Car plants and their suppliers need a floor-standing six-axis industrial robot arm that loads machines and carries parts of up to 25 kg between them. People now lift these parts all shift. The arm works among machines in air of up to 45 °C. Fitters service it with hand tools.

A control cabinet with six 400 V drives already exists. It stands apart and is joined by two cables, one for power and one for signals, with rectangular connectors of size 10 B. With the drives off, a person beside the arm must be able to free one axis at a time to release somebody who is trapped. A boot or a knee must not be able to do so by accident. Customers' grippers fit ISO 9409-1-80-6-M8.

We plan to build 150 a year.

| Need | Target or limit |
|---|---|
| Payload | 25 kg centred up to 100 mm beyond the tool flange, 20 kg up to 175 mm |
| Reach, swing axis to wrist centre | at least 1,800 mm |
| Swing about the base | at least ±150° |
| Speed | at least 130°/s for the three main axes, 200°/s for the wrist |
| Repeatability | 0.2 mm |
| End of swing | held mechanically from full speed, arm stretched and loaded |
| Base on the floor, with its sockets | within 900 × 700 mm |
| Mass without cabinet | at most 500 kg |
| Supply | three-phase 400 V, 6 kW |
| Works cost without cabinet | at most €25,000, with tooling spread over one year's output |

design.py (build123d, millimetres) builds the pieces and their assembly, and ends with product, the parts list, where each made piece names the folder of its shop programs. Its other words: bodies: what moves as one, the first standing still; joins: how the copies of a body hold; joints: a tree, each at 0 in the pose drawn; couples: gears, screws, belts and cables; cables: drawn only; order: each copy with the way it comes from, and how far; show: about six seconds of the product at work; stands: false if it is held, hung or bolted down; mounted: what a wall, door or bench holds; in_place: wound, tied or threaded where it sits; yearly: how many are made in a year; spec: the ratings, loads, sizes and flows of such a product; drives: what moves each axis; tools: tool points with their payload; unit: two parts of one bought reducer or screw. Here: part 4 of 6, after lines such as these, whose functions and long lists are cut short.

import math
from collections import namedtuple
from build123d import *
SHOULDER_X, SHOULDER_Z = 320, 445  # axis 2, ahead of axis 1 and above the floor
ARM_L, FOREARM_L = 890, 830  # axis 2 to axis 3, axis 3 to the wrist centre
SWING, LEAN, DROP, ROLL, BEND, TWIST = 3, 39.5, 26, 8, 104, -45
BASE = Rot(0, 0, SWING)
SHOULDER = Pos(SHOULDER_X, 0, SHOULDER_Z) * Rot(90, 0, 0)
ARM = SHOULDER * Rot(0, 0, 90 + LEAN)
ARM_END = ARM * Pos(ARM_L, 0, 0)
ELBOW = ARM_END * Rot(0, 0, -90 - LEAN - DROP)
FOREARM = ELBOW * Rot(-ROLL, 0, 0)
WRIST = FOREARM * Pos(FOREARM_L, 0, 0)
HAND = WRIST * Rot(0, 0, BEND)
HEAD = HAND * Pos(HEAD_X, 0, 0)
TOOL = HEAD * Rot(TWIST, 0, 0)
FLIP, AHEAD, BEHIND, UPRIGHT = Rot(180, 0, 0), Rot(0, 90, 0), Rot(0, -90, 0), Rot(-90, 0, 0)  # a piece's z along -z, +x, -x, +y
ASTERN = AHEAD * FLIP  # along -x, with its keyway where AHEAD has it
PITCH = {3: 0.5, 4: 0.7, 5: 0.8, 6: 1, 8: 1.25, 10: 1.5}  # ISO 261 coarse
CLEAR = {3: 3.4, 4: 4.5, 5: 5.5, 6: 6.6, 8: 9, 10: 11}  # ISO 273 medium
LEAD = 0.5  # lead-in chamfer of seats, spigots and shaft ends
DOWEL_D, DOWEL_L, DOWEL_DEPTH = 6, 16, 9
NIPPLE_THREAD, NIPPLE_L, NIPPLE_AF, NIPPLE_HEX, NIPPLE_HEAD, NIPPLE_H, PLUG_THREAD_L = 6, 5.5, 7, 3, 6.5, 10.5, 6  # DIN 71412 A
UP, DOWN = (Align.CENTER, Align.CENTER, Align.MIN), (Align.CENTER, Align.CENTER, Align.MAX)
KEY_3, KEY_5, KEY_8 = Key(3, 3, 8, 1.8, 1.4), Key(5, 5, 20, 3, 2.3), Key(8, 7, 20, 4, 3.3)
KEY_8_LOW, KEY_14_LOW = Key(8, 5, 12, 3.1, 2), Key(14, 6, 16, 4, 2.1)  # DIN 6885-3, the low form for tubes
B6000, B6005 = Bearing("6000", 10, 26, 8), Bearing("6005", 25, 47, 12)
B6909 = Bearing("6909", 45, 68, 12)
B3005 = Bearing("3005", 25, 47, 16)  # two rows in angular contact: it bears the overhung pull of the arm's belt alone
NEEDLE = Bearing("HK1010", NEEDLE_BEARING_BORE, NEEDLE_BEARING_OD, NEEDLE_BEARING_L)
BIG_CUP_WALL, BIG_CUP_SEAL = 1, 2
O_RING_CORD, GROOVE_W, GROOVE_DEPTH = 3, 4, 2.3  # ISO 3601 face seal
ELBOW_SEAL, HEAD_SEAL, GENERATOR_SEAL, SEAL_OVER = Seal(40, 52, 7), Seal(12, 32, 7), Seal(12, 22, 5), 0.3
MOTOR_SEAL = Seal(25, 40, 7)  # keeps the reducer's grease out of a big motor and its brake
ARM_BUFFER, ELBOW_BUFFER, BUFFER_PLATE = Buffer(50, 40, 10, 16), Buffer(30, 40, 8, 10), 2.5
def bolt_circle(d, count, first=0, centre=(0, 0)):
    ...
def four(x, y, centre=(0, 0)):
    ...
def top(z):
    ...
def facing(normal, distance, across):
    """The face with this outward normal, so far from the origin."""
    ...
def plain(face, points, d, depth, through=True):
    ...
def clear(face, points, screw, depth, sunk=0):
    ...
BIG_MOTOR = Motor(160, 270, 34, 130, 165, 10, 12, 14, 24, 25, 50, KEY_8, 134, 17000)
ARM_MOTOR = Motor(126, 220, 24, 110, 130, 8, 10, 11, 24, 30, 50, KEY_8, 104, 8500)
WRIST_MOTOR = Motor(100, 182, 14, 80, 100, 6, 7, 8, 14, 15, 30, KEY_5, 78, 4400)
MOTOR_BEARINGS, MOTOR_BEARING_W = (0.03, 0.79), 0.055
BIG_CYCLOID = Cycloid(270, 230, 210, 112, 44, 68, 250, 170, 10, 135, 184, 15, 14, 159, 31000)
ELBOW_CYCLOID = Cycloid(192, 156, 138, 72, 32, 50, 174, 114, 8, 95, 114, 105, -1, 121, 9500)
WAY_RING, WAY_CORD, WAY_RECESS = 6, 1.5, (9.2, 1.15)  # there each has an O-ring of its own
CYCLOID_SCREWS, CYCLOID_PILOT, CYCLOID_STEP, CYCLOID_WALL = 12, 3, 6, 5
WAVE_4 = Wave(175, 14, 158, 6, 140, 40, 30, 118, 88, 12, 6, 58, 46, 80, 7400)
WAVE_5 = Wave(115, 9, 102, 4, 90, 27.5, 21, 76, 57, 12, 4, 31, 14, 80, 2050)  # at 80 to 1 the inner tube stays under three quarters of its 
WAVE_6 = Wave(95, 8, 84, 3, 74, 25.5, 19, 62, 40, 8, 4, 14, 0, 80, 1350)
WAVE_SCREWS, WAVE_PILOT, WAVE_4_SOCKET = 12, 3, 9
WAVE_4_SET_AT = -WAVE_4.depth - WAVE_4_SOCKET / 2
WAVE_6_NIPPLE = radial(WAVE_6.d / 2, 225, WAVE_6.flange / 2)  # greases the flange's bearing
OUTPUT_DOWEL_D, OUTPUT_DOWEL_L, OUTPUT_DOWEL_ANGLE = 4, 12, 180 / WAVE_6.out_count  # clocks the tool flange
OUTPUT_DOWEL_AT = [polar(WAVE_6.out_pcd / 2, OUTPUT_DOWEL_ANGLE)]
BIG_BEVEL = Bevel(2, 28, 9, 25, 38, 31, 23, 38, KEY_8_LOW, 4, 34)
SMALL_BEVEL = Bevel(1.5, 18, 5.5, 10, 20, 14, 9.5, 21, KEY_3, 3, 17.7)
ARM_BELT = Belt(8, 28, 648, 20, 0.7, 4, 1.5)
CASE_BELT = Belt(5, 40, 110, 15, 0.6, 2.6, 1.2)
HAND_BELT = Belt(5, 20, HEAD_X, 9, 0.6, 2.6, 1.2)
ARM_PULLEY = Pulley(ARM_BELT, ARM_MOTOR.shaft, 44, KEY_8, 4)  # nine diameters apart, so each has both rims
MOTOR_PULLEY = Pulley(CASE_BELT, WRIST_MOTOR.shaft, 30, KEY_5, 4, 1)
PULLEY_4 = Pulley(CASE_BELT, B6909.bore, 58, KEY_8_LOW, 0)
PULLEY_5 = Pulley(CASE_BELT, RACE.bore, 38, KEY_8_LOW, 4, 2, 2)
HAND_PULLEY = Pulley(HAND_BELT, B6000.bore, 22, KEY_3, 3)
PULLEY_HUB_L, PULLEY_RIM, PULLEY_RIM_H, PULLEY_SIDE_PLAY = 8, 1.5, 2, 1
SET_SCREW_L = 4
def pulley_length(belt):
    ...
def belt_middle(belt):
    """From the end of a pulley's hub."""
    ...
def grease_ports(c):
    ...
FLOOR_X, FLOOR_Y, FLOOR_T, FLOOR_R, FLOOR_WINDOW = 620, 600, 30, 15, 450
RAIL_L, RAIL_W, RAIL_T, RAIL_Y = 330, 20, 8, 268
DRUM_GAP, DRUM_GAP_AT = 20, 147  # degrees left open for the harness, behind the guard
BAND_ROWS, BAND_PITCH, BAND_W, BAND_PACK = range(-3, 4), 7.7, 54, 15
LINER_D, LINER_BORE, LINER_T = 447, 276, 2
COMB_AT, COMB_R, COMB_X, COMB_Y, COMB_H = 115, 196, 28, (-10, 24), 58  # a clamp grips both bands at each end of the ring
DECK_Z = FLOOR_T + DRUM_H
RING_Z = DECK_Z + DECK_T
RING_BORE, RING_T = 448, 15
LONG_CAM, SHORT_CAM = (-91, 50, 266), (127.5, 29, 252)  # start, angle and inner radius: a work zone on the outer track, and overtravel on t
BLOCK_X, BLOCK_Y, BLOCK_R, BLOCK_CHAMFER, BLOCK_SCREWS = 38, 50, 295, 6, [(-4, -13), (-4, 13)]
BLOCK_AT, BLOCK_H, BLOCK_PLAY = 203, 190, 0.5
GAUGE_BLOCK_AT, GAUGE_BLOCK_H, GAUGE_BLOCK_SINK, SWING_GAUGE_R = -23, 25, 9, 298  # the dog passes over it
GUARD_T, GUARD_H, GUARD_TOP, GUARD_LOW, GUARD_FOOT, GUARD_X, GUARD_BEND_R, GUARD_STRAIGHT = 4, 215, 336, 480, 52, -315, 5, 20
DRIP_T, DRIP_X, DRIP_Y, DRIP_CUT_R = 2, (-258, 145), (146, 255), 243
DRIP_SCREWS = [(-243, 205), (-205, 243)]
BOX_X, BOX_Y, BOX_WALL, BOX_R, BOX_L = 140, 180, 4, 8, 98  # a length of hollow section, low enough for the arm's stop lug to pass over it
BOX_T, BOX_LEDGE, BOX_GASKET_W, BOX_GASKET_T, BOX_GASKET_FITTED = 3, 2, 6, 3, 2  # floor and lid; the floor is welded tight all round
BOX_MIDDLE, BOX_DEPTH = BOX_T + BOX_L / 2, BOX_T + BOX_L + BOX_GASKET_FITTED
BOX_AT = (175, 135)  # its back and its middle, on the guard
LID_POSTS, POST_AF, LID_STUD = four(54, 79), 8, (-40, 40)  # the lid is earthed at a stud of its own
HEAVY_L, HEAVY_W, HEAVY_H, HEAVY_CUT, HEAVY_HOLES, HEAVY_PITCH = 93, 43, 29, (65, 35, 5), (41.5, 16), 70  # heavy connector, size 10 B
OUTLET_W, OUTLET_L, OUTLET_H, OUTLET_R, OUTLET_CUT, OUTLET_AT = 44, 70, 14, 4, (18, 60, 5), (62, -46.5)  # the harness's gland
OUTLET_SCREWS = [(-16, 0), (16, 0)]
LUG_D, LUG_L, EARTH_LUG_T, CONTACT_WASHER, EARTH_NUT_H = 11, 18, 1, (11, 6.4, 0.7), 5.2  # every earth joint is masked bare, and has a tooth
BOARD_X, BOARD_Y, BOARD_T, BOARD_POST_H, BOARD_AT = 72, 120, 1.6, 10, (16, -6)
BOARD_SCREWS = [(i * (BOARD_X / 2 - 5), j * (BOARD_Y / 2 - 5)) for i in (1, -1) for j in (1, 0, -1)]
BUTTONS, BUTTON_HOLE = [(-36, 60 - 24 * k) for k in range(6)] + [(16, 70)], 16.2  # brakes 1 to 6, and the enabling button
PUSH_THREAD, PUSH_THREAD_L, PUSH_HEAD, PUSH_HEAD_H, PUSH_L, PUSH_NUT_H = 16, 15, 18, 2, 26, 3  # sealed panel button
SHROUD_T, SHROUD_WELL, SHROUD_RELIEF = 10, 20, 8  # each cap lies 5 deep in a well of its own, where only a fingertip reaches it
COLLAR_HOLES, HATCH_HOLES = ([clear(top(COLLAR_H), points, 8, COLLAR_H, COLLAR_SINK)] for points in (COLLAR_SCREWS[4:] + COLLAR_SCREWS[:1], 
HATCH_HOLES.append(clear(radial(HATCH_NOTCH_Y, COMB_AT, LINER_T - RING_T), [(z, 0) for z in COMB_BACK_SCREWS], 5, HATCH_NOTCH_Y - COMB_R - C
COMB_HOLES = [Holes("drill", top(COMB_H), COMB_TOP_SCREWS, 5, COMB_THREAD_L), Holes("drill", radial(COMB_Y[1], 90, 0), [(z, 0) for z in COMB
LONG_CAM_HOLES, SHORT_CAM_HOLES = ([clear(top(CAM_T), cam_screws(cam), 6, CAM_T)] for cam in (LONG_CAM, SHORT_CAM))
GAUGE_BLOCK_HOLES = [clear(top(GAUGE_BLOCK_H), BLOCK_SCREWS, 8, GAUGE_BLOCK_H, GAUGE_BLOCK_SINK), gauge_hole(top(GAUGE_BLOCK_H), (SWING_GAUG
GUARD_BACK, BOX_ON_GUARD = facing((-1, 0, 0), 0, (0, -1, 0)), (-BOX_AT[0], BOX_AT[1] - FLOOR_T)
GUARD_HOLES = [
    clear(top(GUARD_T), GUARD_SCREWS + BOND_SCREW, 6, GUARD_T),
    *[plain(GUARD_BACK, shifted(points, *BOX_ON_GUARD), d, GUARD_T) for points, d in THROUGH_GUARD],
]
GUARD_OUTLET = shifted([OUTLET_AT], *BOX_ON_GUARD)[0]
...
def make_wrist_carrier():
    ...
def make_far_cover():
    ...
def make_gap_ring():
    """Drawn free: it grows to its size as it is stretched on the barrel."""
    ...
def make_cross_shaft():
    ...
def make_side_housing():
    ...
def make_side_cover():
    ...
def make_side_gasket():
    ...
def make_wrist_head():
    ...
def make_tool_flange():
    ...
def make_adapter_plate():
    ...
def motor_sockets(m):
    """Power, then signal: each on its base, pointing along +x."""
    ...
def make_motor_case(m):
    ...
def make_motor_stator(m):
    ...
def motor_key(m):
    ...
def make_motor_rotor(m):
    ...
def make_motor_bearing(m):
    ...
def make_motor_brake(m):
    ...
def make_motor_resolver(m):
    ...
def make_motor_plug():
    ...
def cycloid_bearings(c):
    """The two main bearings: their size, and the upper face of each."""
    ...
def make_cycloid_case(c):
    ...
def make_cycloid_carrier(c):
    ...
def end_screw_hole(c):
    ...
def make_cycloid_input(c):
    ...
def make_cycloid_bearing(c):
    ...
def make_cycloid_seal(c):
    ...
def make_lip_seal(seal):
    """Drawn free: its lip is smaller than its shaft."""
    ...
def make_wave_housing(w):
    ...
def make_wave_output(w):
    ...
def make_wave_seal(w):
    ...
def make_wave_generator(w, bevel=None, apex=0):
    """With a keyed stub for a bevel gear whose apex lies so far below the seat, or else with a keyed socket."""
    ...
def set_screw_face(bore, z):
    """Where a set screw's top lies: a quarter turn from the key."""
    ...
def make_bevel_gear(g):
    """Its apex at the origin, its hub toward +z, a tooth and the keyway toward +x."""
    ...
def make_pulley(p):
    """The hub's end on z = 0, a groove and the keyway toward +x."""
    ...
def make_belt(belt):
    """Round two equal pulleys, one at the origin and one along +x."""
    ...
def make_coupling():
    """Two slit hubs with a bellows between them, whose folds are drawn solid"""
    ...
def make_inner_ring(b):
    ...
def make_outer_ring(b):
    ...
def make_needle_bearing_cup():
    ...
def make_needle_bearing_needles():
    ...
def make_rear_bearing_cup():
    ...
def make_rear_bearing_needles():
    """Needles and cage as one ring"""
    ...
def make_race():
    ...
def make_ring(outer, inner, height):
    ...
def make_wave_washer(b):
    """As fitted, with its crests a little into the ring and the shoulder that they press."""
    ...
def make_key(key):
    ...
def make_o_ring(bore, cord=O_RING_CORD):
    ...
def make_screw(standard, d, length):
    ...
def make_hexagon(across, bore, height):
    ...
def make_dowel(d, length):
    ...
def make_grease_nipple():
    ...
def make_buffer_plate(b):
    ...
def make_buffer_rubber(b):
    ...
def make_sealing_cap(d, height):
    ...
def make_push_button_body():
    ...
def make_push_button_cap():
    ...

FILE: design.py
def make_range_switch():
    with BuildPart() as switch:
        Box(SWITCH_W, SWITCH_H, SWITCH_T, align=(Align.CENTER, Align.MIN, Align.MIN))
        fillet(switch.edges().filter_by(Axis.Z), 3)
        with Locations(*[Plane((side * SWITCH_TRACKS / 2, 0, SWITCH_T / 2), z_dir=(0, -1, 0)) for side in (1, -1)]):
            Cylinder(SWITCH_NOSE_D / 2, SWITCH_NOSE_L, align=UP)
        drill([clear(top(SWITCH_T), SWITCH_SCREWS, 4, SWITCH_T, 5)])
    return switch.part


def make_junction_box(box):
    with BuildPart() as case:
        Box(box.x, box.y, box.h, align=UP)
        fillet(case.edges().filter_by(Axis.Z), JUNCTION_R)
        with BuildSketch():
            for lug in box.lugs:
                SlotCenterPoint((lug[0] / 2, lug[1] / 2), lug, LUG_W)
        extrude(amount=LUG_T)
        with Locations((0, 0, JUNCTION_WALL)):
            Box(box.x - 2 * JUNCTION_WALL, box.y - 2 * JUNCTION_WALL, box.h - 2 * JUNCTION_WALL, align=UP, mode=Mode.SUBTRACT)
        for face, at, d in box.glands:
            with Locations(face.location * Pos(*at)):
                Cylinder(d / 2 + GLAND_WALL, GLAND_H, align=UP)
            drill([plain(face.offset(GLAND_H), [at], d + 0.5, GLAND_H + JUNCTION_WALL)])
        for inlet in box.inlets:
            with Locations(inlet):
                Box(BAND_W, BAND_PACK, JUNCTION_WALL, align=UP, mode=Mode.SUBTRACT)
        drill([clear(top(LUG_T), box.lugs, 6 if box is TURRET_BOX else 5, LUG_T)])
        if box is TURRET_BOX:
            with Locations(TERMINAL_WALL.location * Pos(*TERMINAL_AT)):
                Box(*TERMINAL_BLOCK, align=DOWN)
            drill([TERMINAL_HOLES])
    return case.part


def make_harness_gland():
    with BuildSketch() as outline:
        RectangleRounded(OUTLET_W, OUTLET_L, OUTLET_R)
        Rectangle(BAND_PACK, BAND_W, mode=Mode.SUBTRACT)
    return plate(outline.sketch, OUTLET_H, [clear(top(OUTLET_H), OUTLET_SCREWS, 5, OUTLET_H)])


def make_harness_clamp():
    """The bands run along x. The inlays and the pad that presses them are left out"""
    with BuildPart() as clamp:
        with Locations((0, COMB_Y[0])):
            Box(COMB_X, COMB_Y[1] - COMB_Y[0], COMB_H, align=(Align.CENTER, Align.MIN, Align.MIN))
        with Locations((0, 0, COMB_H / 2)):
            Box(COMB_X, BAND_PACK, BAND_W, mode=Mode.SUBTRACT)
        drill(COMB_HOLES)
    return clamp.part


def make_earth_lug():
    with BuildPart() as lug:
        with BuildSketch():
            Circle(LUG_D / 2)
            Rectangle(LUG_L, SENSOR_D, align=(Align.MIN, Align.CENTER))
            Circle(CLEAR[6] / 2, mode=Mode.SUBTRACT)
        extrude(amount=EARTH_LUG_T)
        with Locations(Plane((LUG_L, 0, SENSOR_D / 2), z_dir=(1, 0, 0))):
            Cylinder(SENSOR_D / 2 + 0.5, LUG_L / 2, align=DOWN)
    return lug.part


def make_conduit_clamp():
    with BuildPart() as clamp:
        Box(CLAMP_W, CLAMP_L, CLAMP_H, align=UP)
        drill([plain(facing((1, 0, 0), CLAMP_W / 2, (0, 1, 0)), [(0, CLAMP_H / 2)], ARM_CONDUIT_D + 0.5, CLAMP_W),
               clear(top(CLAMP_H), CLAMP_SCREWS, 6, CLAMP_H, 7)])
    return clamp.part


def make_heavy_socket():
    with BuildPart() as socket:
        with BuildSketch():
            RectangleRounded(HEAVY_W, HEAVY_L, 4)
        extrude(amount=4)
        with BuildSketch():
            RectangleRounded(HEAVY_W, HEAVY_CUT[0] + 8, 4)
        extrude(amount=HEAVY_H)
        with Locations((0, 0, HEAVY_H)):
            Box(HEAVY_CUT[1], HEAVY_CUT[0], HEAVY_H / 2, align=DOWN, mode=Mode.SUBTRACT)
        Box(HEAVY_CUT[1] - 2, HEAVY_CUT[0] - 8, 12, align=DOWN)
        with Locations((0, 0, HEAVY_H / 2)):
            with GridLocations(7, 7.5, 4, 7):
                Cylinder(1.2, 8, align=DOWN, mode=Mode.SUBTRACT)
        with Locations((-HEAVY_W / 2, 0, HEAVY_H / 2)):  # the locking lever
            Box(8, HEAVY_CUT[0], 10)
        drill([clear(top(4), four(*HEAVY_HOLES[::-1]), 4, 4)])
    return socket.part


# ================================================================ where everything sits
def lift(z):
    return Pos(0, 0, z)


def ahead(x):
    return Pos(x, 0, 0)


def spin(angle):
    return Rot(0, 0, angle)


def mouths(frame, holes, rise=0):
    """The place of a screw in each hole of a pattern: on the face, or on the floor of its counterbore."""
    return [frame * holes.face.location * Pos(x, y, rise - (holes.sink[1] if holes.sink else 0)) for x, y in holes.points]


def around(frame, pcd, count, first=0):
    return [frame * Pos(x, y) for x, y in bolt_circle(pcd, count, first)]


def key_places(frame, keys):
    return [frame * Plane((shaft / 2 - key.shaft_depth, 0, z), x_dir=(0, 0, 1), z_dir=(1, 0, 0)).location for key, shaft, z in keys]


def motor_screws(frame, m):
    return around(frame * lift(-m.flange) * FLIP, m.pcd, 4, 45)


GUARD = BASE * Pos(GUARD_X, 0, FLOOR_T)
BOX = BASE * Pos(GUARD_X - BOX_X / 2, *BOX_AT) * Rot(90, 0, 0)
BOARD = BOX * Pos(*BOARD_AT, BOX_T + BOARD_POST_H)
HEAVY_SOCKETS = [BOX * BOX_REAR.location * Pos(*at) * spin(90) for at in HEAVY_PLACES]
PUSH_BUTTONS = [BOX * Pos(x, y) * FLIP for x, y in BUTTONS]
OUTLET = GUARD * GUARD_BACK.location * Pos(*GUARD_OUTLET, -GUARD_T) * FLIP  # on the guard's inner face, as the earth stud's head
EARTH, BOND = mouths(GUARD, GUARD_HOLES[2], -GUARD_T)[0] * FLIP * spin(180), mouths(GUARD, GUARD_HOLES[0])[-1] * spin(90)
EARTH_INSIDE = EARTH * lift(-GUARD_T - BOX_WALL) * FLIP * spin(90)
LID_EARTH = BOX * Pos(*LID_STUD, BOX_DEPTH) * FLIP * spin(90)
EARTH_NUTS = [stud * lift(CONTACT_WASHER[2] + z) for stud, lugs in ((EARTH_INSIDE, 2), (LID_EARTH, 1)) for z in (0, EARTH_NUT_H + lugs * EARTH_LUG_T)]
EARTH_LUGS = [EARTH * lift(CONTACT_WASHER[2]), EARTH_NUTS[0] * lift(EARTH_NUT_H), BOND * lift(CONTACT_WASHER[2]),
              EARTH_NUTS[1] * lift(-EARTH_LUG_T) * spin(90), EARTH_NUTS[2] * lift(EARTH_NUT_H)]
LINER = BASE * lift(RING_Z)
COMBS = [LINER * lift(LINER_T) * spin(COMB_AT - 90) * Pos(0, COMB_R), Pos(RISER_X, RISER_Y, DISC_Z - COMB_H)]
RING_TOP = BASE * lift(RING_Z + RING_T)
STOP_BLOCK, GAUGE_BLOCK = BASE * lift(FLOOR_T) * spin(BLOCK_AT) * ahead(BLOCK_R), RING_TOP * spin(GAUGE_BLOCK_AT) * ahead(BLOCK_R)
DRIP_SHEETS = [BASE * lift(FLOOR_T), BASE * lift(FLOOR_T + DRIP_T) * FLIP]

DISC = lift(DISC_Z)
HARNESS_DRUM_AT = DISC * lift(-HARNESS_DRUM_H)
DOG = spin(DOG_AT) * lift(DISC_Z - DOG_STEP)
CRUSH_CUPS = [DOG * face.location for face in DOG_FACES]
CHEEK = SHOULDER * lift(CHEEK_OUT) * FLIP
CARRIERS = [lift(CARRIER_1_Z), SHOULDER * lift(CARRIER_2_Z) * FLIP]
BIG_CASES = [BASE * lift(CARRIER_1_Z), ARM * lift(CARRIER_2_Z) * FLIP]
BIG_MOTORS = [carrier * lift(MOTOR_WALL) * FLIP * spin(angle) for carrier, angle in zip(CARRIERS, (-90, 180))]
INPUT_GEARS = [at * FLIP * lift(-MOTOR_WALL) for at in BIG_MOTORS]
O_RING_SINK = O_RING_CORD / 2 - GROOVE_DEPTH
BRACKET = ARM * lift(CHEEK_OUT)
BUFFERS = [BRACKET * face.location for face in (REAR_BUFFER_FACE, FRONT_BUFFER_FACE)]
SWITCH = SHOULDER * Pos(SWITCH_X - SHOULDER_X, SWITCH_Z - SHOULDER_Z, CHEEK_OUT)
TURRET_JUNCTION = Pos(*TURRET_BOX_AT, DISC_TOP)
REAR_WALL, FRONT_WALL = (Plane((x, -CHEEK_IN, DISC_TOP), x_dir=(0, 1, 0), z_dir=(1, 0, 0)).location for x in (REAR_WALL_X, FRONT_WALL_X))

MOTOR_3_AXIS = ARM * ahead(MOTOR_3_X)
MOTOR_3 = MOTOR_3_AXIS * lift(MOTOR_3_Z) * spin(-90)
ARM_PULLEYS = [MOTOR_3_AXIS * lift(ARM_BELT_Z - belt_middle(ARM_BELT)) * spin(-90), ARM_END * lift(PULLEY_3_Z) * FLIP]
END_WASHERS = [ARM_END * lift(PULLEY_3_Z), ARM_PULLEYS[0] * lift(pulley_length(ARM_BELT))]
CARRIER_3, CASE_3 = ARM_END * lift(CARRIER_3_Z), ELBOW * lift(CARRIER_3_Z)
POST = ARM * Pos(*POST_AT, INNER_SKIN_Z)
CLAMP = POST * POST_FACE.location
SERVICE = MOTOR_3_AXIS * lift(OUTER_SKIN_Z + OUTER_SKIN_T)
BUFFER_HOLDER = ARM_END * lift(ELBOW_HUB_IN + RELIEF_FLOOR - HOLDER_H) * spin(HOLDER_AT)
ELBOW_BUFFERS = [BUFFER_HOLDER * face.location for face in HOLDER_FACES]

HOUSING = ELBOW * UPRIGHT
ELBOW_LUG = CASE_3 * lift(-ELBOW_CYCLOID.flange_top) * spin(ELBOW_LUG_AT)
ELBOW_JUNCTION = HOUSING * HOUSING_PAD.location * ahead(PAD_X)
PLATE, CASE = ELBOW * ahead(HOUSING_REAR) * BEHIND, ELBOW * ahead(CASE_AT) * BEHIND
WRIST_MOTORS = [ELBOW * Pos(CASE_AT - h, y) * AHEAD for y, h in MOTOR_SEATS.values()]
SLIDE_WASHERS = [place for at in WRIST_MOTORS[:2] for place in motor_screws(at, WRIST_MOTOR)]
WINDOW_CAPS = [CASE * CASE_SIDE.location * Pos(*at) for at in WINDOWS]
BELT_X = {4: PULLEY_4_X - belt_middle(CASE_BELT), 5: PULLEY_5_X - belt_middle(CASE_BELT)}
MOTOR_PULLEYS = [ELBOW * Pos(BELT_X[axis] - belt_middle(CASE_BELT), MOTOR_SEATS[axis][0]) * AHEAD for axis in (4, 5)]
CASE_BELTS = [ELBOW * ahead(BELT_X[axis]) * AHEAD * spin(angle) for axis, angle in ((4, 90), (5, -90))]
SEAT_4, OUTPUT_4 = ELBOW * ahead(NOSE_X) * AHEAD, FOREARM * ahead(NOSE_X) * AHEAD
DRIVE_TUBE_AT, INNER_TUBE_AT = ELBOW * ahead(DRIVE_TUBE_X) * AHEAD, ELBOW * ahead(INNER_TUBE_X) * AHEAD
NEEDLE_BEARINGS = [INNER_TUBE_AT * lift(z) for z in (0, INNER_TUBE_L - NEEDLE.w)]
PULLEY_5_AT = ELBOW * ahead(PULLEY_5_X) * ASTERN
ROOT = FOREARM * ahead(ROOT_X) * AHEAD
NECK = WRIST * ahead(NECK_X)
CARRIER = WRIST * UPRIGHT

# The gears are turned so that each tooth lies in its gap.
BIG_HALF, SMALL_HALF = 180 / BIG_BEVEL.teeth, 180 / SMALL_BEVEL.teeth
SHAFT_6 = FOREARM * AHEAD * spin(180 - BEND - SMALL_HALF)
BIG_BEVELS = [INNER_TUBE_AT * lift(FOREARM_L - INNER_TUBE_X) * FLIP, WRIST * spin(ROLL + BIG_HALF)]
SMALL_BEVELS = [SHAFT_6 * lift(FOREARM_L) * FLIP, HAND * FLIP, HEAD * FLIP, HEAD * AHEAD * spin(SMALL_HALF)]
COUPLING = SHAFT_6 * lift(COUPLING_X) * FLIP
WRIST_ROTORS = WRIST_MOTORS[:2] + [SHAFT_6 * lift(CASE_AT - MOTOR_SEATS[6][1])]
CROSS_SHAFTS = [HAND * lift(CROSS_Z), HEAD * lift(CROSS_Z)]
HAND_PULLEYS = [HAND * lift(HAND_PULLEY_Z), HEAD * lift(HAND_PULLEY_Z)]
SEAT_5, SEAT_6 = WRIST * lift(BARREL_NEAR), HEAD * ahead(HEAD_TOP) * AHEAD
SIDE = HAND * lift(SIDE_Z)
FAR_COVER_AT = WRIST * lift(-BARREL_FAR)
FLANGE = TOOL * ahead(OUTPUT_6_X) * AHEAD
ADAPTER = FLANGE * lift(FLANGE_H)

GREASE_PORTS = [mouths(DISC, DISC_HOLES[4]), mouths(CHEEK, CHEEK_HOLES[5]), mouths(ARM_END * lift(ELBOW_HUB_IN), ELBOW_HUB_HOLES[2]), mouths(FAR_COVER_AT, FAR_COVER_HOLES[1])]
NIPPLES = [inlet for inlet, _ in GREASE_PORTS] + [SEAT_6 * WAVE_6_NIPPLE.location]
GREASE_PLUGS = [drain for _, drain in GREASE_PORTS] + [HEAD * face.offset(-LEAD).location for face in HEAD_PORTS]
LINK_DOWELS = [at * lift(-DOWEL_L / 2) for at in (ROOT * Pos(*ROOT_DOWEL), CARRIER * CARRIER_BACK.location * Pos(*EAR_DOWEL), HEAD * Pos(*HEAD_DOWEL, SIDE_Z))]

KEYS = {
    "Pulley shaft key": (KEY_8, key_places(ARM_END * lift(PULLEY_SHAFT_Z), PULLEY_SHAFT_KEYS)),
    "Arm motor key": (KEY_8, key_places(MOTOR_3, [motor_key(ARM_MOTOR)])),
    "Drive tube key": (KEY_14_LOW, key_places(DRIVE_TUBE_AT, DRIVE_TUBE_KEYS[:1])),
    "Tube key": (KEY_8_LOW, key_places(INNER_TUBE_AT, INNER_TUBE_KEYS) + key_places(DRIVE_TUBE_AT, DRIVE_TUBE_KEYS[1:])),
    "Shaft key": (KEY_3, key_places(SHAFT_6 * lift(CENTRAL_X), CENTRAL_KEYS) + [p for at in CROSS_SHAFTS for p in key_places(at, CROSS_KEYS)]),
}
BEARINGS = {
    "Pulley bearing": (B3005, [CARRIER_3]),
    "Drive tube bearing": (B6909, [ELBOW * ahead(HOUSING_REAR + PLATE_SPIGOT_H - B6909.w) * AHEAD]),
    "Front tube bearing": (B6005, [WRIST * ahead(-BIG_BEVEL.back) * ASTERN]),
    "Cross shaft bearing": (B6000, [at * lift(z) for at in (HAND, HEAD) for z in (CROSS_Z, OUTPUT_5_Z)]),
}
CAP, BUTTON, GRUB = "ISO4762", "ISO7380", "ISO4026"
SCREWS = {  # standard, thread, length, body, places
    "Collar screw": (CAP, 8, 60, "base", mouths(RING_TOP, COLLAR_HOLES[0])),
    "Cam screw": (BUTTON, 6, 25, "base", mouths(RING_TOP * spin(LONG_CAM[0]), LONG_CAM_HOLES[0]) + mouths(RING_TOP * spin(SHORT_CAM[0]), SHORT_CAM_HOLES[0])),
    "Hatch screw": (CAP, 8, 60, "base", mouths(RING_TOP, HATCH_HOLES[0])),
    "Gauge block screw": (CAP, 8, 30, "base", mouths(GAUGE_BLOCK, GAUGE_BLOCK_HOLES[0])),
    "Guard screw": (BUTTON, 6, 12, "base", mouths(GUARD, GUARD_HOLES[0])[:-1]),
    "Drip sheet screw": (BUTTON, 6, 12, "base", [BASE * Pos(x, side * y, FLOOR_T + DRIP_T) for x, y in DRIP_SCREWS for side in (1, -1)]),
    "Box screw": (BUTTON, 5, 16, "base", [p * FLIP for p in mouths(GUARD, GUARD_HOLES[1], -GUARD_T)]),
    "Gland screw": (CAP, 5, 30, "base", [OUTLET * Pos(x, y, OUTLET_H) for x, y in OUTLET_SCREWS]),
    "Post screw": (BUTTON, 4, 20, "base", [p * FLIP for p in mouths(BOX, BOX_FLOOR_HOLES[0], -BOX_T - SHROUD_T)]),
    "Lid screw": (BUTTON, 4, 12, "base", mouths(BOX * lift(BOX_DEPTH), LID_HOLES[0])),
    "Board post screw": (CAP, 3, 8, "base", [p * FLIP for p in mouths(BOX, BOX_FLOOR_HOLES[1], -BOX_T)]),
    "Board screw": (CAP, 3, 6, "base", [BOARD * Pos(x, y, BOARD_T) for x, y in BOARD_SCREWS]),
    "Earth screw": (BUTTON, 6, 25, "base", [EARTH_LUGS[0] * lift(EARTH_LUG_T)]),
    "Bond screw": (BUTTON, 6, 16, "base", [EARTH_LUGS[2] * lift(EARTH_LUG_T)]),
    "Lid earth screw": (BUTTON, 6, 20, "base", mouths(BOX * lift(BOX_DEPTH), LID_HOLES[1])),
    "Harness clamp screw": (CAP, 5, 30, "base", mouths(RING_TOP, HATCH_HOLES[1])),
    "Socket screw": (CAP, 4, 16, "base", mouths(BOX, BOX_HOLES[-1], 4)),
    "Base reducer screw": (CAP, 10, 40, "base", around(BIG_CASES[0] * lift(-BIG_CYCLOID.flange_top), BIG_CYCLOID.case_pcd, CYCLOID_SCREWS)),
    "Disc screw": (CAP, 10, 25, "turret", mouths(DISC, DISC_HOLES[1])),
    "Cheek screw": (CAP, 10, 25, "turret", mouths(CHEEK, CHEEK_HOLES[2])),
    "Swing motor screw": (CAP, 10, 30, "turret", motor_screws(BIG_MOTORS[0], BIG_MOTOR)),
    "Shoulder motor screw": (CAP, 10, 30, "turret", motor_screws(BIG_MOTORS[1], BIG_MOTOR)),
    "Harness drum screw": (CAP, 5, 16, "turret", [p * FLIP for p in mouths(HARNESS_DRUM_AT, HARNESS_DRUM_HOLES[0], -HARNESS_DRUM_RIM)]),
    "Turret clamp screw": (CAP, 5, 30, "turret", mouths(DISC, DISC_HOLES[-1])),
    "Crush cup screw": (BUTTON, 6, 10, "turret", [at * lift(CRUSH_FLOOR) for at in CRUSH_CUPS]),
    "Switch screw": (CAP, 4, 20, "turret", [SWITCH * Pos(x, y, SWITCH_T - 5) for x, y in SWITCH_SCREWS]),
    "Turret box screw": (CAP, 6, 16, "turret", [TURRET_JUNCTION * Pos(x, y, LUG_T) for x, y in TURRET_BOX.lugs]),
    "Terminal rail screw": (BUTTON, 4, 8, "turret", mouths(TURRET_JUNCTION, TERMINAL_HOLES)),
    "Shoulder reducer screw": (CAP, 10, 45, "upper arm", around(BIG_CASES[1] * lift(-BIG_CYCLOID.flange_low) * FLIP, BIG_CYCLOID.case_pcd, CYCLOID_SCREWS)),
    "Elbow hub screw": (CAP, 8, 20, "upper arm", mouths(ARM_END * lift(ELBOW_HUB_IN), ELBOW_HUB_HOLES[0])),
    "Arm motor screw": (CAP, 8, 20, "upper arm", motor_screws(MOTOR_3, ARM_MOTOR)),
    "Motor plate screw": (CAP, 8, 20, "upper arm", [MOTOR_3_AXIS * Pos(x, y, MOTOR_3_Z - 1.6) * FLIP for x, y in MOTOR_PLATE_SCREWS]),
    "Conduit post screw": (CAP, 8, 16, "upper arm", [p * FLIP for p in mouths(POST, POST_HOLES[0], -POST_T)]),
    "Swing gear screw": (CAP, 8, 25, "rotor 1", mouths(INPUT_GEARS[0], end_screw_hole(BIG_CYCLOID))),
    "Shoulder gear screw": (CAP, 8, 25, "rotor 2", mouths(INPUT_GEARS[1], end_screw_hole(BIG_CYCLOID))),
    "Elbow gear screw": (CAP, 8, 25, "input 3", mouths(CARRIER_3, end_screw_hole(ELBOW_CYCLOID))),
    "Clamp screw": (CAP, 6, 55, "upper arm", [CLAMP * Pos(x, y, CLAMP_H - 7) for x, y in CLAMP_SCREWS]),
    "Shoulder cover screw": (BUTTON, 5, 12, "upper arm", mouths(ARM * lift(SHOULDER_HUB_IN), SHOULDER_HUB_HOLES[1], COVER_T)),
    "Elbow cover screw": (BUTTON, 5, 12, "upper arm", mouths(ARM_END * lift(ELBOW_HUB_IN), ELBOW_HUB_HOLES[1], COVER_T)),
    "Service cover screw": (BUTTON, 5, 10, "upper arm", [SERVICE * Pos(x, y, GASKET_FITTED + COVER_T) for x, y in SERVICE_SCREWS]),
    "Pulley end screw": (CAP, 8, 20, "input 3", [END_WASHERS[0] * lift(END_WASHER[2])]),
    "Motor end screw": (CAP, 8, 25, "rotor 3", [END_WASHERS[1] * lift(END_WASHER[2])]),
    "Elbow reducer screw": (CAP, 8, 40, "elbow", around(ELBOW_LUG, ELBOW_CYCLOID.case_pcd, CYCLOID_SCREWS)[2:-1]),
    "Elbow lug screw": (CAP, 8, 60, "elbow", mouths(ELBOW_LUG, ELBOW_LUG_HOLES[0])),
    "Reducer 4 screw": (CAP, 6, 30, "elbow", around(SEAT_4 * lift(WAVE_4.flange), WAVE_4.pcd, WAVE_SCREWS)),
    "Bearing plate screw": (CAP, 8, 30, "elbow", [PLATE * Pos(x, y, PLATE_T) for x, y in PLATE_SCREWS]),
    "Belt case screw": (CAP, 8, 20, "elbow", mouths(PLATE, PLATE_HOLES[3])),
    "Wrist motor screw": (CAP, 6, 20, "elbow", motor_screws(WRIST_MOTORS[2], WRIST_MOTOR)),
    "Belt motor screw": (CAP, 5, 20, "elbow", [at * lift(SLIDE_WASHER[2]) for at in SLIDE_WASHERS]),
    "Access plug": (GRUB, ACCESS_PLUG, ACCESS_PLUG, "elbow", mouths(CASE, CASE_HOLES[6], -LEAD)),  # with thread sealant
    "Coupling screw": (CAP, 4, 12, "central shaft", [p for holes in COUPLING_HOLES for p in mouths(COUPLING, holes)]),
    "Bush screw": (BUTTON, 4, 8, "inner tube", [p for holes in PEG_HOLES for p in mouths(INNER_TUBE_AT, holes)]),
    "Keeper screw": (BUTTON, 4, 8, "forearm", mouths(NECK * AHEAD, SLEEVE_HOLES[0], KEEPER[2])),
    "Elbow box screw": (CAP, 5, 16, "elbow", [ELBOW_JUNCTION * Pos(x, y, LUG_T) for x, y in ELBOW_BOX.lugs]),
    "Root hub screw": (CAP, 6, 20, "forearm", mouths(OUTPUT_4 * lift(WAVE_4.out_z), ROOT_HUB_HOLES[0])),
    "Root flange screw": (CAP, 8, 30, "forearm", mouths(ROOT, ROOT_FLANGE_HOLES[0])),
    "Ear screw": (CAP, 8, 25, "forearm", mouths(NECK * BEHIND, EAR_HOLES[1])),
    "Far cover screw": (BUTTON, 5, 12, "forearm", mouths(FAR_COVER_AT, FAR_COVER_HOLES[0])),
    "Reducer 5 screw": (CAP, 4, 16, "forearm", around(SEAT_5 * lift(WAVE_5.flange), WAVE_5.pcd, WAVE_SCREWS)),
    "Side housing screw": (CAP, 4, 20, "hand", mouths(SIDE, SIDE_HOLES[6])),
    "Head screw": (CAP, 8, 55, "hand", mouths(SIDE, SIDE_HOLES[7], HEAD_WASHER[2])),
    "Side cover screw": (BUTTON, 4, 12, "hand", mouths(SIDE, SIDE_HOLES[8], GASKET_FITTED + COVER_T)),
    "Reducer 6 screw": (CAP, 3, 16, "hand", around(SEAT_6 * lift(WAVE_6.flange), WAVE_6.pcd, WAVE_SCREWS)),
    "Tool flange screw": (CAP, 4, 16, "flange", mouths(FLANGE, FLANGE_HOLES[0])),
    "Adapter screw": (CAP, 8, 20, "flange", mouths(ADAPTER, ADAPTER_HOLES[0])),
}
SET_SCREWS = {  # thread, then for each the hub's place, its bore and the screw's height
    "Set screw M4": (4, [(ARM_PULLEYS[0], ARM_PULLEY.bore, PULLEY_HUB_L / 2), *[(at, MOTOR_PULLEY.bore, PULLEY_HUB_L / 2) for at in MOTOR_PULLEYS],
                         (PULLEY_5_AT, PULLEY_5.bore, PULLEY_HUB_L / 2), *[(at, BIG_BEVEL.bore, BIG_BEVEL.set_at) for at in BIG_BEVELS],
                         (SEAT_4, B6909.bore, WAVE_4_SET_AT)]),
    "Set screw M3": (3, [*[(at, SMALL_BEVEL.bore, SMALL_BEVEL.set_at) for at in SMALL_BEVELS], *[(at, HAND_PULLEY.bore, PULLEY_HUB_L / 2) for at in HAND_PULLEYS]]),
}


def set_screw_places(name):
    return [at * set_screw_face(bore, z).location for at, bore, z in SET_SCREWS[name][1]]


MOTORS = [(BIG_MOTOR, at) for at in BIG_MOTORS] + [(ARM_MOTOR, MOTOR_3)] + [(WRIST_MOTOR, at) for at in WRIST_MOTORS]
PLUGS = [at * socket for m, at in MOTORS for socket in motor_sockets(m)]


def placed(piece, places):
    return [at * piece for at in places]


def screws(name):
    standard, d, length, _, places = SCREWS[name]
    return placed(make_screw(standard, d, length), places)


def rings(name, make):
    return placed(make(BEARINGS[name][0]), BEARINGS[name][1])


def motor_bearings(m, places):
    return placed(make_motor_bearing(m), [at * lift(-m.length * part) for at in places for part in MOTOR_BEARINGS])


def main_bearings(c, places):
    return placed(make_cycloid_bearing(c), [at * lift(z) for at in places for z in cycloid_bearings(c)[1]])


if __name__ == "__main__":
    assembly = Compound(children=[
        BASE * make_floor_plate(),  # Floor plate-1
        *placed(make_foot_rail(), [BASE * Pos(0, side * RAIL_Y, FLOOR_T) for side in (1, -1)]),  # Foot rail
        BASE * lift(FLOOR_T) * spin(DRUM_GAP_AT + DRUM_GAP / 2) * make_pedestal_drum(),  # Pedestal drum-1
        BASE * lift(DECK_Z) * make_pedestal_deck(),  # Pedestal deck-1
        BASE * lift(RING_Z) * make_ring_plate(),  # Ring plate-1
        RING_TOP * make_ring_collar(),  # Ring collar-1
        RING_TOP * make_collar_hatch(),  # Collar hatch-1
        RING_TOP * spin(LONG_CAM[0]) * make_long_cam(),  # Long cam-1
        RING_TOP * spin(SHORT_CAM[0]) * make_short_cam(),  # Short cam-1
        STOP_BLOCK * make_ring_block(),  # Ring block-1
        GAUGE_BLOCK * make_gauge_block(),  # Gauge block-1
        *placed(make_drip_sheet(), DRIP_SHEETS),  # Drip sheet
        GUARD * make_guard(),  # Guard-1
        BOX * make_connector_box(),  # Connector box-1
        BOX * make_box_floor(),  # Box floor-1
        BOX * lift(-SHROUD_T) * make_button_shroud(),  # Button shroud-1
        BOX * lift(BOX_T + BOX_L) * make_box_gasket(),  # Box gasket-1
        BOX * lift(BOX_DEPTH) * make_box_lid(),  # Box lid-1
        BOARD * make_brake_board(),  # Brake release board-1
        *placed(make_hexagon(5.5, 3, BOARD_POST_H), mouths(BOX, BOX_FLOOR_HOLES[1])),  # Board post
        *placed(make_hexagon(POST_AF, 4, BOX_DEPTH - BOX_T), mouths(BOX, BOX_FLOOR_HOLES[0])),  # Lid post
        *placed(make_hexagon(8, 5, 4.7), [p for holes in GUARD_HOLES[1::2] for p in mouths(GUARD, holes, BOX_WALL)]),  # Box nut
        *placed(make_push_button_body(), PUSH_BUTTONS),  # Push button body
        *placed(make_push_button_cap(), PUSH_BUTTONS),  # Push button cap
        *placed(make_hexagon(19, PUSH_THREAD, PUSH_NUT_H), mouths(BOX, BOX_FLOOR_HOLES[2])),  # Push button nut
        HEAVY_SOCKETS[0] * make_heavy_socket(),  # Power socket-1
        HEAVY_SOCKETS[1] * make_heavy_socket(),  # Signal socket-1
        *placed(make_hexagon(7, 4, 3.2), [at * FLIP for at in mouths(BOX, BOX_HOLES[-1], -BOX_WALL)]),  # Socket nut
        *placed(make_hexagon(10, 6, EARTH_NUT_H), EARTH_NUTS),  # Earth nut
        *placed(make_earth_lug(), EARTH_LUGS),  # Earth lug
        *placed(make_ring(*CONTACT_WASHER), [EARTH, EARTH_INSIDE, BOND, LID_EARTH]),  # Contact washer
        OUTLET * make_harness_gland(),  # Harness gland-1
        LINER * make_harness_liner(),  # Harness liner-1
        *placed(make_harness_clamp(), COMBS),  # Harness clamp

        *placed(make_cycloid_case(BIG_CYCLOID), BIG_CASES),  # Big reducer case
        *placed(make_cycloid_carrier(BIG_CYCLOID), CARRIERS),  # Big reducer carrier
        *placed(make_cycloid_input(BIG_CYCLOID), INPUT_GEARS),  # Big reducer input gear
        *main_bearings(BIG_CYCLOID, BIG_CASES),  # Big reducer bearing
        *placed(make_cycloid_seal(BIG_CYCLOID), BIG_CASES),  # Big reducer seal
        *placed(make_o_ring(BIG_CYCLOID.o_ring), [at * lift(z + O_RING_SINK) for at in CARRIERS for z in (0, MOTOR_WALL)]),  # Big O-ring
        *placed(make_motor_case(BIG_MOTOR), BIG_MOTORS),  # Big motor case
        *placed(make_motor_stator(BIG_MOTOR), BIG_MOTORS),  # Big motor stator
        *placed(make_motor_rotor(BIG_MOTOR), BIG_MOTORS),  # Big motor rotor
        *motor_bearings(BIG_MOTOR, BIG_MOTORS),  # Big motor bearing
        *placed(make_lip_seal(MOTOR_SEAL), BIG_MOTORS),  # Big motor seal

        *placed(make_motor_brake(BIG_MOTOR), BIG_MOTORS),  # Big motor brake
        *placed(make_motor_resolver(BIG_MOTOR), BIG_MOTORS),  # Big motor resolver
        *placed(make_motor_plug(), PLUGS),  # Motor plug

        DISC * make_turret_disc(),  # Turret disc-1
        CHEEK * make_turret_cheek(),  # Turret cheek-1
        REAR_WALL * make_rear_wall(),  # Rear wall-1
        FRONT_WALL * make_front_wall(),  # Front wall-1
        BRACKET * make_buffer_bracket(),  # Buffer bracket-1
        *placed(make_buffer_plate(ARM_BUFFER), BUFFERS),  # Buffer plate
        *placed(make_buffer_rubber(ARM_BUFFER), BUFFERS),  # Buffer rubber
        DOG * make_stop_dog(),  # Stop dog-1
        *placed(make_crush_cup(), CRUSH_CUPS),  # Crush cup
        HARNESS_DRUM_AT * make_harness_drum(),  # Harness drum-1
        SWITCH * make_range_switch(),  # Range switch-1
        TURRET_JUNCTION * make_junction_box(TURRET_BOX),  # Turret junction box-1

        ARM * lift(SHOULDER_HUB_IN) * make_shoulder_hub(),  # Shoulder hub-1
        ARM_END * lift(ELBOW_HUB_IN) * make_elbow_hub(),  # Elbow hub-1
        ARM * lift(INNER_SKIN_Z) * make_inner_skin(),  # Inner skin-1
        ARM * lift(OUTER_SKIN_Z) * make_outer_skin(),  # Outer skin-1
        *placed(make_arm_edge(), [ARM * lift(ARM_OUT - EDGE_W / 2) * side * EDGE for side in (Location(), FLIP)]),  # Arm edge
        ARM * lift(INNER_SKIN_Z) * make_stop_lug(),  # Stop lug-1
        BUFFER_HOLDER * make_buffer_holder(),  # Buffer holder-1
        *placed(make_buffer_plate(ELBOW_BUFFER), ELBOW_BUFFERS),  # Elbow buffer plate
        *placed(make_buffer_rubber(ELBOW_BUFFER), ELBOW_BUFFERS),  # Elbow buffer rubber
        ARM_END * spin(MARK_ANGLE) * Pos(ELBOW_HUB_D / 2, 0, MARK_Z) * AHEAD * make_zero_mark(),  # Zero mark-1
        ARM_END * lift(HOIST_Z) * spin(HOIST_AT) * make_hoist_block(),  # Hoist block-1
        ARM * lift(ARM_OUT) * make_shoulder_cover(),  # Shoulder cover-1
        ARM_END * lift(ARM_OUT) * make_elbow_cover(),  # Elbow cover-1
        SERVICE * make_service_gasket(),  # Service gasket-1
        SERVICE * lift(GASKET_FITTED) * make_service_cover(),  # Service cover-1
        POST * make_conduit_post(),  # Conduit post-1
        CLAMP * make_conduit_clamp(),  # Conduit clamp-1
        MOTOR_3_AXIS * lift(MOTOR_3_Z + MOTOR_PLATE_T) * FLIP * make_motor_plate(),  # Motor plate-1
        *placed(make_ring(16, 8.4, 1.6), [p * lift(-1.6) for p in SCREWS["Motor plate screw"][4]]),  # Motor plate washer
        MOTOR_3 * make_motor_case(ARM_MOTOR),  # Arm motor case-1
        MOTOR_3 * make_motor_stator(ARM_MOTOR),  # Arm motor stator-1
        MOTOR_3 * make_motor_rotor(ARM_MOTOR),  # Arm motor rotor-1
        *motor_bearings(ARM_MOTOR, [MOTOR_3]),  # Arm motor bearing
        MOTOR_3 * make_motor_brake(ARM_MOTOR),  # Arm motor brake-1
        MOTOR_3 * make_motor_resolver(ARM_MOTOR),  # Arm motor resolver-1
        MOTOR_3 * make_pulley_spacer(),  # Pulley spacer-1
        *placed(make_pulley(ARM_PULLEY), ARM_PULLEYS),  # Arm pulley
        MOTOR_3_AXIS * lift(ARM_BELT_Z) * make_belt(ARM_BELT),  # Arm belt-1
        ARM_END * lift(PULLEY_SHAFT_Z) * make_pulley_shaft(),  # Pulley shaft-1
        *placed(make_ring(*END_WASHER), END_WASHERS),  # Pulley end washer
        *rings("Pulley bearing", make_inner_ring),  # Pulley bearing inner ring
        *rings("Pulley bearing", make_outer_ring),  # Pulley bearing outer ring
        CASE_3 * make_cycloid_case(ELBOW_CYCLOID),  # Elbow reducer case-1
        CARRIER_3 * make_cycloid_carrier(ELBOW_CYCLOID),  # Elbow reducer carrier-1
        CARRIER_3 * make_cycloid_input(ELBOW_CYCLOID),  # Elbow reducer input gear-1
        *main_bearings(ELBOW_CYCLOID, [CASE_3]),  # Elbow reducer bearing
        CASE_3 * make_cycloid_seal(ELBOW_CYCLOID),  # Elbow reducer seal-1
        CARRIER_3 * lift(ELBOW_CYCLOID.stand) * make_lip_seal(ELBOW_SEAL),  # Elbow reducer input seal-1
        CARRIER_3 * lift(O_RING_SINK) * make_o_ring(ELBOW_CYCLOID.o_ring),  # Elbow O-ring-1
        *placed(make_o_ring(WAY_RING, WAY_CORD), [CARRIER_3 * Pos(x, y, WAY_CORD / 2 - WAY_RECESS[1]) for x, y in grease_ports(ELBOW_CYCLOID)]),  # Grease way O-ring

        HOUSING * make_elbow_housing(),  # Elbow housing-1
        ELBOW_LUG * make_elbow_lug(),  # Elbow lug-1
        ELBOW * Pos(*CASE_3_DOWEL, BOSS_Z - LUG_DOWEL_DEPTH) * make_dowel(LUG_DOWEL_D, LUG_DOWEL_L),  # Lug dowel-1
        HOUSING * Pos(0, GAUGE_POST_Y, BOSS_D / 2) * make_gauge_post(),  # Gauge post-1
        ELBOW_JUNCTION * make_junction_box(ELBOW_BOX),  # Elbow junction box-1
        PLATE * make_bearing_plate(),  # Bearing plate-1
        CASE * make_belt_case(),  # Belt case-1
        *placed(make_ring(*SLIDE_WASHER), SLIDE_WASHERS),  # Belt motor washer
        *placed(make_sealing_cap(WINDOW_D, WINDOW_CAP_T), WINDOW_CAPS),  # Window cap
        *placed(make_dowel(DOWEL_D, DOWEL_L), mouths(CASE, CASE_HOLES[1], -DOWEL_L / 2)),  # Case dowel
        *placed(make_motor_case(WRIST_MOTOR), WRIST_MOTORS),  # Wrist motor case
        *placed(make_motor_stator(WRIST_MOTOR), WRIST_MOTORS),  # Wrist motor stator
        *placed(make_motor_rotor(WRIST_MOTOR), WRIST_ROTORS),  # Wrist motor rotor
        *motor_bearings(WRIST_MOTOR, WRIST_MOTORS),  # Wrist motor bearing
        *placed(make_motor_brake(WRIST_MOTOR), WRIST_MOTORS),  # Wrist motor brake
        *placed(make_motor_resolver(WRIST_MOTOR), WRIST_MOTORS),  # Wrist motor resolver
        *placed(make_pulley(MOTOR_PULLEY), MOTOR_PULLEYS),  # Motor pulley
        ELBOW * ahead(PULLEY_4_X) * ASTERN * make_pulley(PULLEY_4),  # Drive tube pulley-1
        PULLEY_5_AT * make_pulley(PULLEY_5),  # Inner tube pulley-1
        *placed(make_belt(CASE_BELT), CASE_BELTS),  # Case belt
        COUPLING * make_coupling(),  # Coupling-1
        DRIVE_TUBE_AT * make_drive_tube(),  # Drive tube-1
        *rings("Drive tube bearing", make_inner_ring),  # Drive tube bearing inner ring
        *rings("Drive tube bearing", make_outer_ring),  # Drive tube bearing outer ring
        SEAT_4 * make_wave_housing(WAVE_4),  # Reducer 4 housing-1
        OUTPUT_4 * make_wave_output(WAVE_4),  # Reducer 4 flexspline-1
        SEAT_4 * make_wave_generator(WAVE_4),  # Reducer 4 wave generator-1
        SEAT_4 * make_wave_seal(WAVE_4),  # Reducer 4 seal-1

        OUTPUT_4 * lift(WAVE_4.out_z) * make_root_hub(),  # Root hub-1
        ROOT * make_root_flange(),  # Root flange-1
        ROOT * lift(ROOT_T) * make_forearm_tube(),  # Forearm tube-1
        NECK * BEHIND * make_ear_flange(),  # Ear flange-1
        NECK * AHEAD * make_bearing_sleeve(),  # Bearing sleeve-1
        INNER_TUBE_AT * make_inner_tube(),  # Inner tube-1
        DRIVE_TUBE_AT * make_race(),  # Rear tube bearing inner ring-1
        DRIVE_TUBE_AT * make_rear_bearing_cup(),  # Rear tube bearing cup-1
        DRIVE_TUBE_AT * lift(BIG_CUP_SEAL + LEAD) * make_rear_bearing_needles(),  # Rear tube bearing needles-1
        *rings("Front tube bearing", make_inner_ring),  # Front tube bearing inner ring
        *rings("Front tube bearing", make_outer_ring),  # Front tube bearing outer ring
        *placed(make_ring(*KEEPER), mouths(NECK * AHEAD, SLEEVE_HOLES[0])),  # Keeper washer
        *placed(make_needle_bearing_cup(), NEEDLE_BEARINGS),  # Needle bearing cup
        *placed(make_needle_bearing_needles(), NEEDLE_BEARINGS),  # Needle bearing needles
        INNER_TUBE_AT * lift((INNER_TUBE_L - BUSH_L) / 2) * make_steady_bush(),  # Steady bush-1
        SHAFT_6 * lift(CENTRAL_X) * make_central_shaft(),  # Central shaft-1
        *placed(make_ring(WASHER_D, NEEDLE.bore + 0.1, WASHER_T), [COUPLING * FLIP, SMALL_BEVELS[0] * lift(SMALL_BEVEL.back)]),  # Thrust washer
        *placed(make_bevel_gear(BIG_BEVEL), BIG_BEVELS),  # Big bevel gear
        *placed(make_bevel_gear(SMALL_BEVEL), SMALL_BEVELS),  # Small bevel gear

        CARRIER * make_wrist_carrier(),  # Wrist carrier-1
        FAR_COVER_AT * make_far_cover(),  # Far cover-1
        WRIST * lift(SIDE_Z - GAP_RING_PLAY - GAP_RING_T) * make_gap_ring(),  # Gap ring-1
        SEAT_5 * make_wave_housing(WAVE_5),  # Reducer 5 housing-1
        HAND * lift(BARREL_NEAR) * make_wave_output(WAVE_5),  # Reducer 5 flexspline-1
        BIG_BEVELS[1] * lift(BARREL_NEAR) * make_wave_generator(WAVE_5, BIG_BEVEL, BARREL_NEAR),  # Reducer 5 wave generator-1
        SEAT_5 * make_wave_seal(WAVE_5),  # Reducer 5 seal-1
        SEAT_5 * lift(WAVE_5.out_z - 1) * make_lip_seal(GENERATOR_SEAL),  # Reducer 5 inner seal-1
        *placed(make_cross_shaft(), CROSS_SHAFTS),  # Cross shaft
        *rings("Cross shaft bearing", make_inner_ring),  # Cross shaft bearing inner ring
        *rings("Cross shaft bearing", make_outer_ring),  # Cross shaft bearing outer ring
        *placed(make_wave_washer(B6000), [at * lift(OUTPUT_5_Z + B6000.w) for at in (HAND, HEAD)]),  # Cross shaft wave washer
        HEAD * lift(SIDE_Z + HEAD_SPIGOT_H) * make_lip_seal(HEAD_SEAL),  # Head seal-1
        *placed(make_ring(*HEAD_WASHER), mouths(SIDE, SIDE_HOLES[7])),  # Head washer
        *placed(make_pulley(HAND_PULLEY), HAND_PULLEYS),  # Hand pulley
        HAND * lift(HAND_PULLEY_Z + belt_middle(HAND_BELT)) * make_belt(HAND_BELT),  # Hand belt-1
        SIDE * make_side_housing(),  # Side housing-1
        SIDE * lift(SIDE_H) * make_side_gasket(),  # Side gasket-1
        SIDE * lift(SIDE_H + GASKET_FITTED) * make_side_cover(),  # Side cover-1
        SIDE * SIDE_PORT.location * make_sealing_cap(CAP_D, CAP_T),  # Sealing cap-1
        HEAD * make_wrist_head(),  # Wrist head-1
        SEAT_6 * make_wave_housing(WAVE_6),  # Reducer 6 housing-1
        FLANGE * lift(-WAVE_6.out_z) * make_wave_output(WAVE_6),  # Reducer 6 flexspline-1
        SMALL_BEVELS[3] * lift(HEAD_TOP) * make_wave_generator(WAVE_6, SMALL_BEVEL, HEAD_TOP),  # Reducer 6 wave generator-1
        SEAT_6 * make_wave_seal(WAVE_6),  # Reducer 6 seal-1
        FLANGE * make_tool_flange(),  # Tool flange-1
        FLANGE * Pos(*OUTPUT_DOWEL_AT[0], -OUTPUT_DOWEL_L / 2) * make_dowel(OUTPUT_DOWEL_D, OUTPUT_DOWEL_L),  # Output dowel-1
        ADAPTER * Pos(*FLANGE_PIN_AT[0], -8) * make_dowel(FLANGE_PIN, DOWEL_L),  # Flange dowel-1
        ADAPTER * make_adapter_plate(),  # Adapter plate-1

        *placed(make_dowel(DOWEL_D, DOWEL_L), LINK_DOWELS),  # Link dowel
        *placed(make_grease_nipple(), NIPPLES),  # Grease nipple
        *placed(make_screw(GRUB, NIPPLE_THREAD, PLUG_THREAD_L), GREASE_PLUGS),  # Grease plug
        *placed(make_key(KEY_8), KEYS["Pulley shaft key"][1]),  # Pulley shaft key
        *placed(make_key(KEY_8), KEYS["Arm motor key"][1]),  # Arm motor key
        *placed(make_key(KEY_14_LOW), KEYS["Drive tube key"][1]),  # Drive tube key
        *placed(make_key(KEY_8_LOW), KEYS["Tube key"][1]),  # Tube key
        *placed(make_key(KEY_3), KEYS["Shaft key"][1]),  # Shaft key
        *placed(make_screw(GRUB, 4, SET_SCREW_L), set_screw_places("Set screw M4")),  # Set screw M4
        *placed(make_screw(GRUB, 3, SET_SCREW_L), set_screw_places("Set screw M3")),  # Set screw M3
        *screws("Collar screw"),  # Collar screw
        *screws("Cam screw"),  # Cam screw
        *screws("Hatch screw"),  # Hatch screw
        *screws("Gauge block screw"),  # Gauge block screw
        *screws("Guard screw"),  # Guard screw
        *screws("Drip sheet screw"),  # Drip sheet screw
        *screws("Box screw"),  # Box screw
        *screws("Gland screw"),  # Gland screw
        *screws("Post screw"),  # Post screw
        *screws("Lid screw"),  # Lid screw
        *screws("Board post screw"),  # Board post screw
        *screws("Board screw"),  # Board screw
        *screws("Earth screw"),  # Earth screw
        *screws("Bond screw"),  # Bond screw
        *screws("Lid earth screw"),  # Lid earth screw
        *screws("Harness clamp screw"),  # Harness clamp screw
        *screws("Socket screw"),  # Socket screw
        *screws("Base reducer screw"),  # Base reducer screw
        *screws("Disc screw"),  # Disc screw
        *screws("Cheek screw"),  # Cheek screw
        *screws("Swing motor screw"),  # Swing motor screw
        *screws("Shoulder motor screw"),  # Shoulder motor screw
        *screws("Harness drum screw"),  # Harness drum screw
        *screws("Turret clamp screw"),  # Turret clamp screw
        *screws("Crush cup screw"),  # Crush cup screw
        *screws("Switch screw"),  # Switch screw
        *screws("Turret box screw"),  # Turret box screw
        *screws("Terminal rail screw"),  # Terminal rail screw
        *screws("Shoulder reducer screw"),  # Shoulder reducer screw
        *screws("Elbow hub screw"),  # Elbow hub screw
        *screws("Arm motor screw"),  # Arm motor screw
        *screws("Motor plate screw"),  # Motor plate screw
        *screws("Conduit post screw"),  # Conduit post screw
        *screws("Swing gear screw"),  # Swing gear screw
        *screws("Shoulder gear screw"),  # Shoulder gear screw
        *screws("Elbow gear screw"),  # Elbow gear screw
        *screws("Clamp screw"),  # Clamp screw
        *screws("Shoulder cover screw"),  # Shoulder cover screw
        *screws("Elbow cover screw"),  # Elbow cover screw
        *screws("Service cover screw"),  # Service cover screw
        *screws("Pulley end screw"),  # Pulley end screw
        *screws("Motor end screw"),  # Motor end screw
        *screws("Elbow reducer screw"),  # Elbow reducer screw
        *screws("Elbow lug screw"),  # Elbow lug screw
        *screws("Reducer 4 screw"),  # Reducer 4 screw
        *screws("Bearing plate screw"),  # Bearing plate screw
        *screws("Belt case screw"),  # Belt case screw
        *screws("Wrist motor screw"),  # Wrist motor screw
        *screws("Belt motor screw"),  # Belt motor screw
        *screws("Access plug"),  # Access plug
        *screws("Coupling screw"),  # Coupling screw
        *screws("Bush screw"),  # Bush screw
        *screws("Keeper screw"),  # Keeper screw
        *screws("Elbow box screw"),  # Elbow box screw
        *screws("Root hub screw"),  # Root hub screw
        *screws("Root flange screw"),  # Root flange screw
        *screws("Ear screw"),  # Ear screw
        *screws("Far cover screw"),  # Far cover screw
        *screws("Reducer 5 screw"),  # Reducer 5 screw
        *screws("Side housing screw"),  # Side housing screw
        *screws("Head screw"),  # Head screw
        *screws("Side cover screw"),  # Side cover screw
        *screws("Reducer 6 screw"),  # Reducer 6 screw
        *screws("Tool flange screw"),  # Tool flange screw
        *screws("Adapter screw"),  # Adapter screw
    ])


# ================================================================ the product
def at(frame, x=0, y=0, z=0):
    return [round(v, 4) for v in (frame * Pos(x, y, z)).position]


def way(frame, x=0, y=0, z=1):
    return [round(v, 7) for v in ((frame * Pos(x, y, z)).position - frame.position).normalized()]


def copies(name, *numbers):
    return [f"{name}-{n}" for n in numbers]


def first(*names):
    return [f"{name}-1" for name in names]


def all_screws(name):
    return copies(name, *range(1, len(SCREWS[name][4]) + 1))


def made(material, finish, *names):
    return {name: {"folder": name.lower().replace(" ", "_"), "material": material, "finish": finish} for name in names}


def bought(name, material, finish, grams, threads=(), **more):
    return {"bought": name, "material": material, "finish": finish, "grams": round(grams, 2), **({"threads": list(threads)} if threads else {}), **more}


def thread(d, start, end, male=False, pitch=None):
    return {"male": male, "d": d, "pitch": pitch or PITCH[d], "from": list(start), "to": list(end)}


def threads_of(holes):
    return [thread(holes.d, at(holes.face.location, x, y), at(holes.face.location, x, y, -holes.depth)) for x, y in holes.points]


def hub_thread(bore, hub, z, screw):
    return [thread(screw, (0, hub / 2, z), (0, bore / 2, z))]
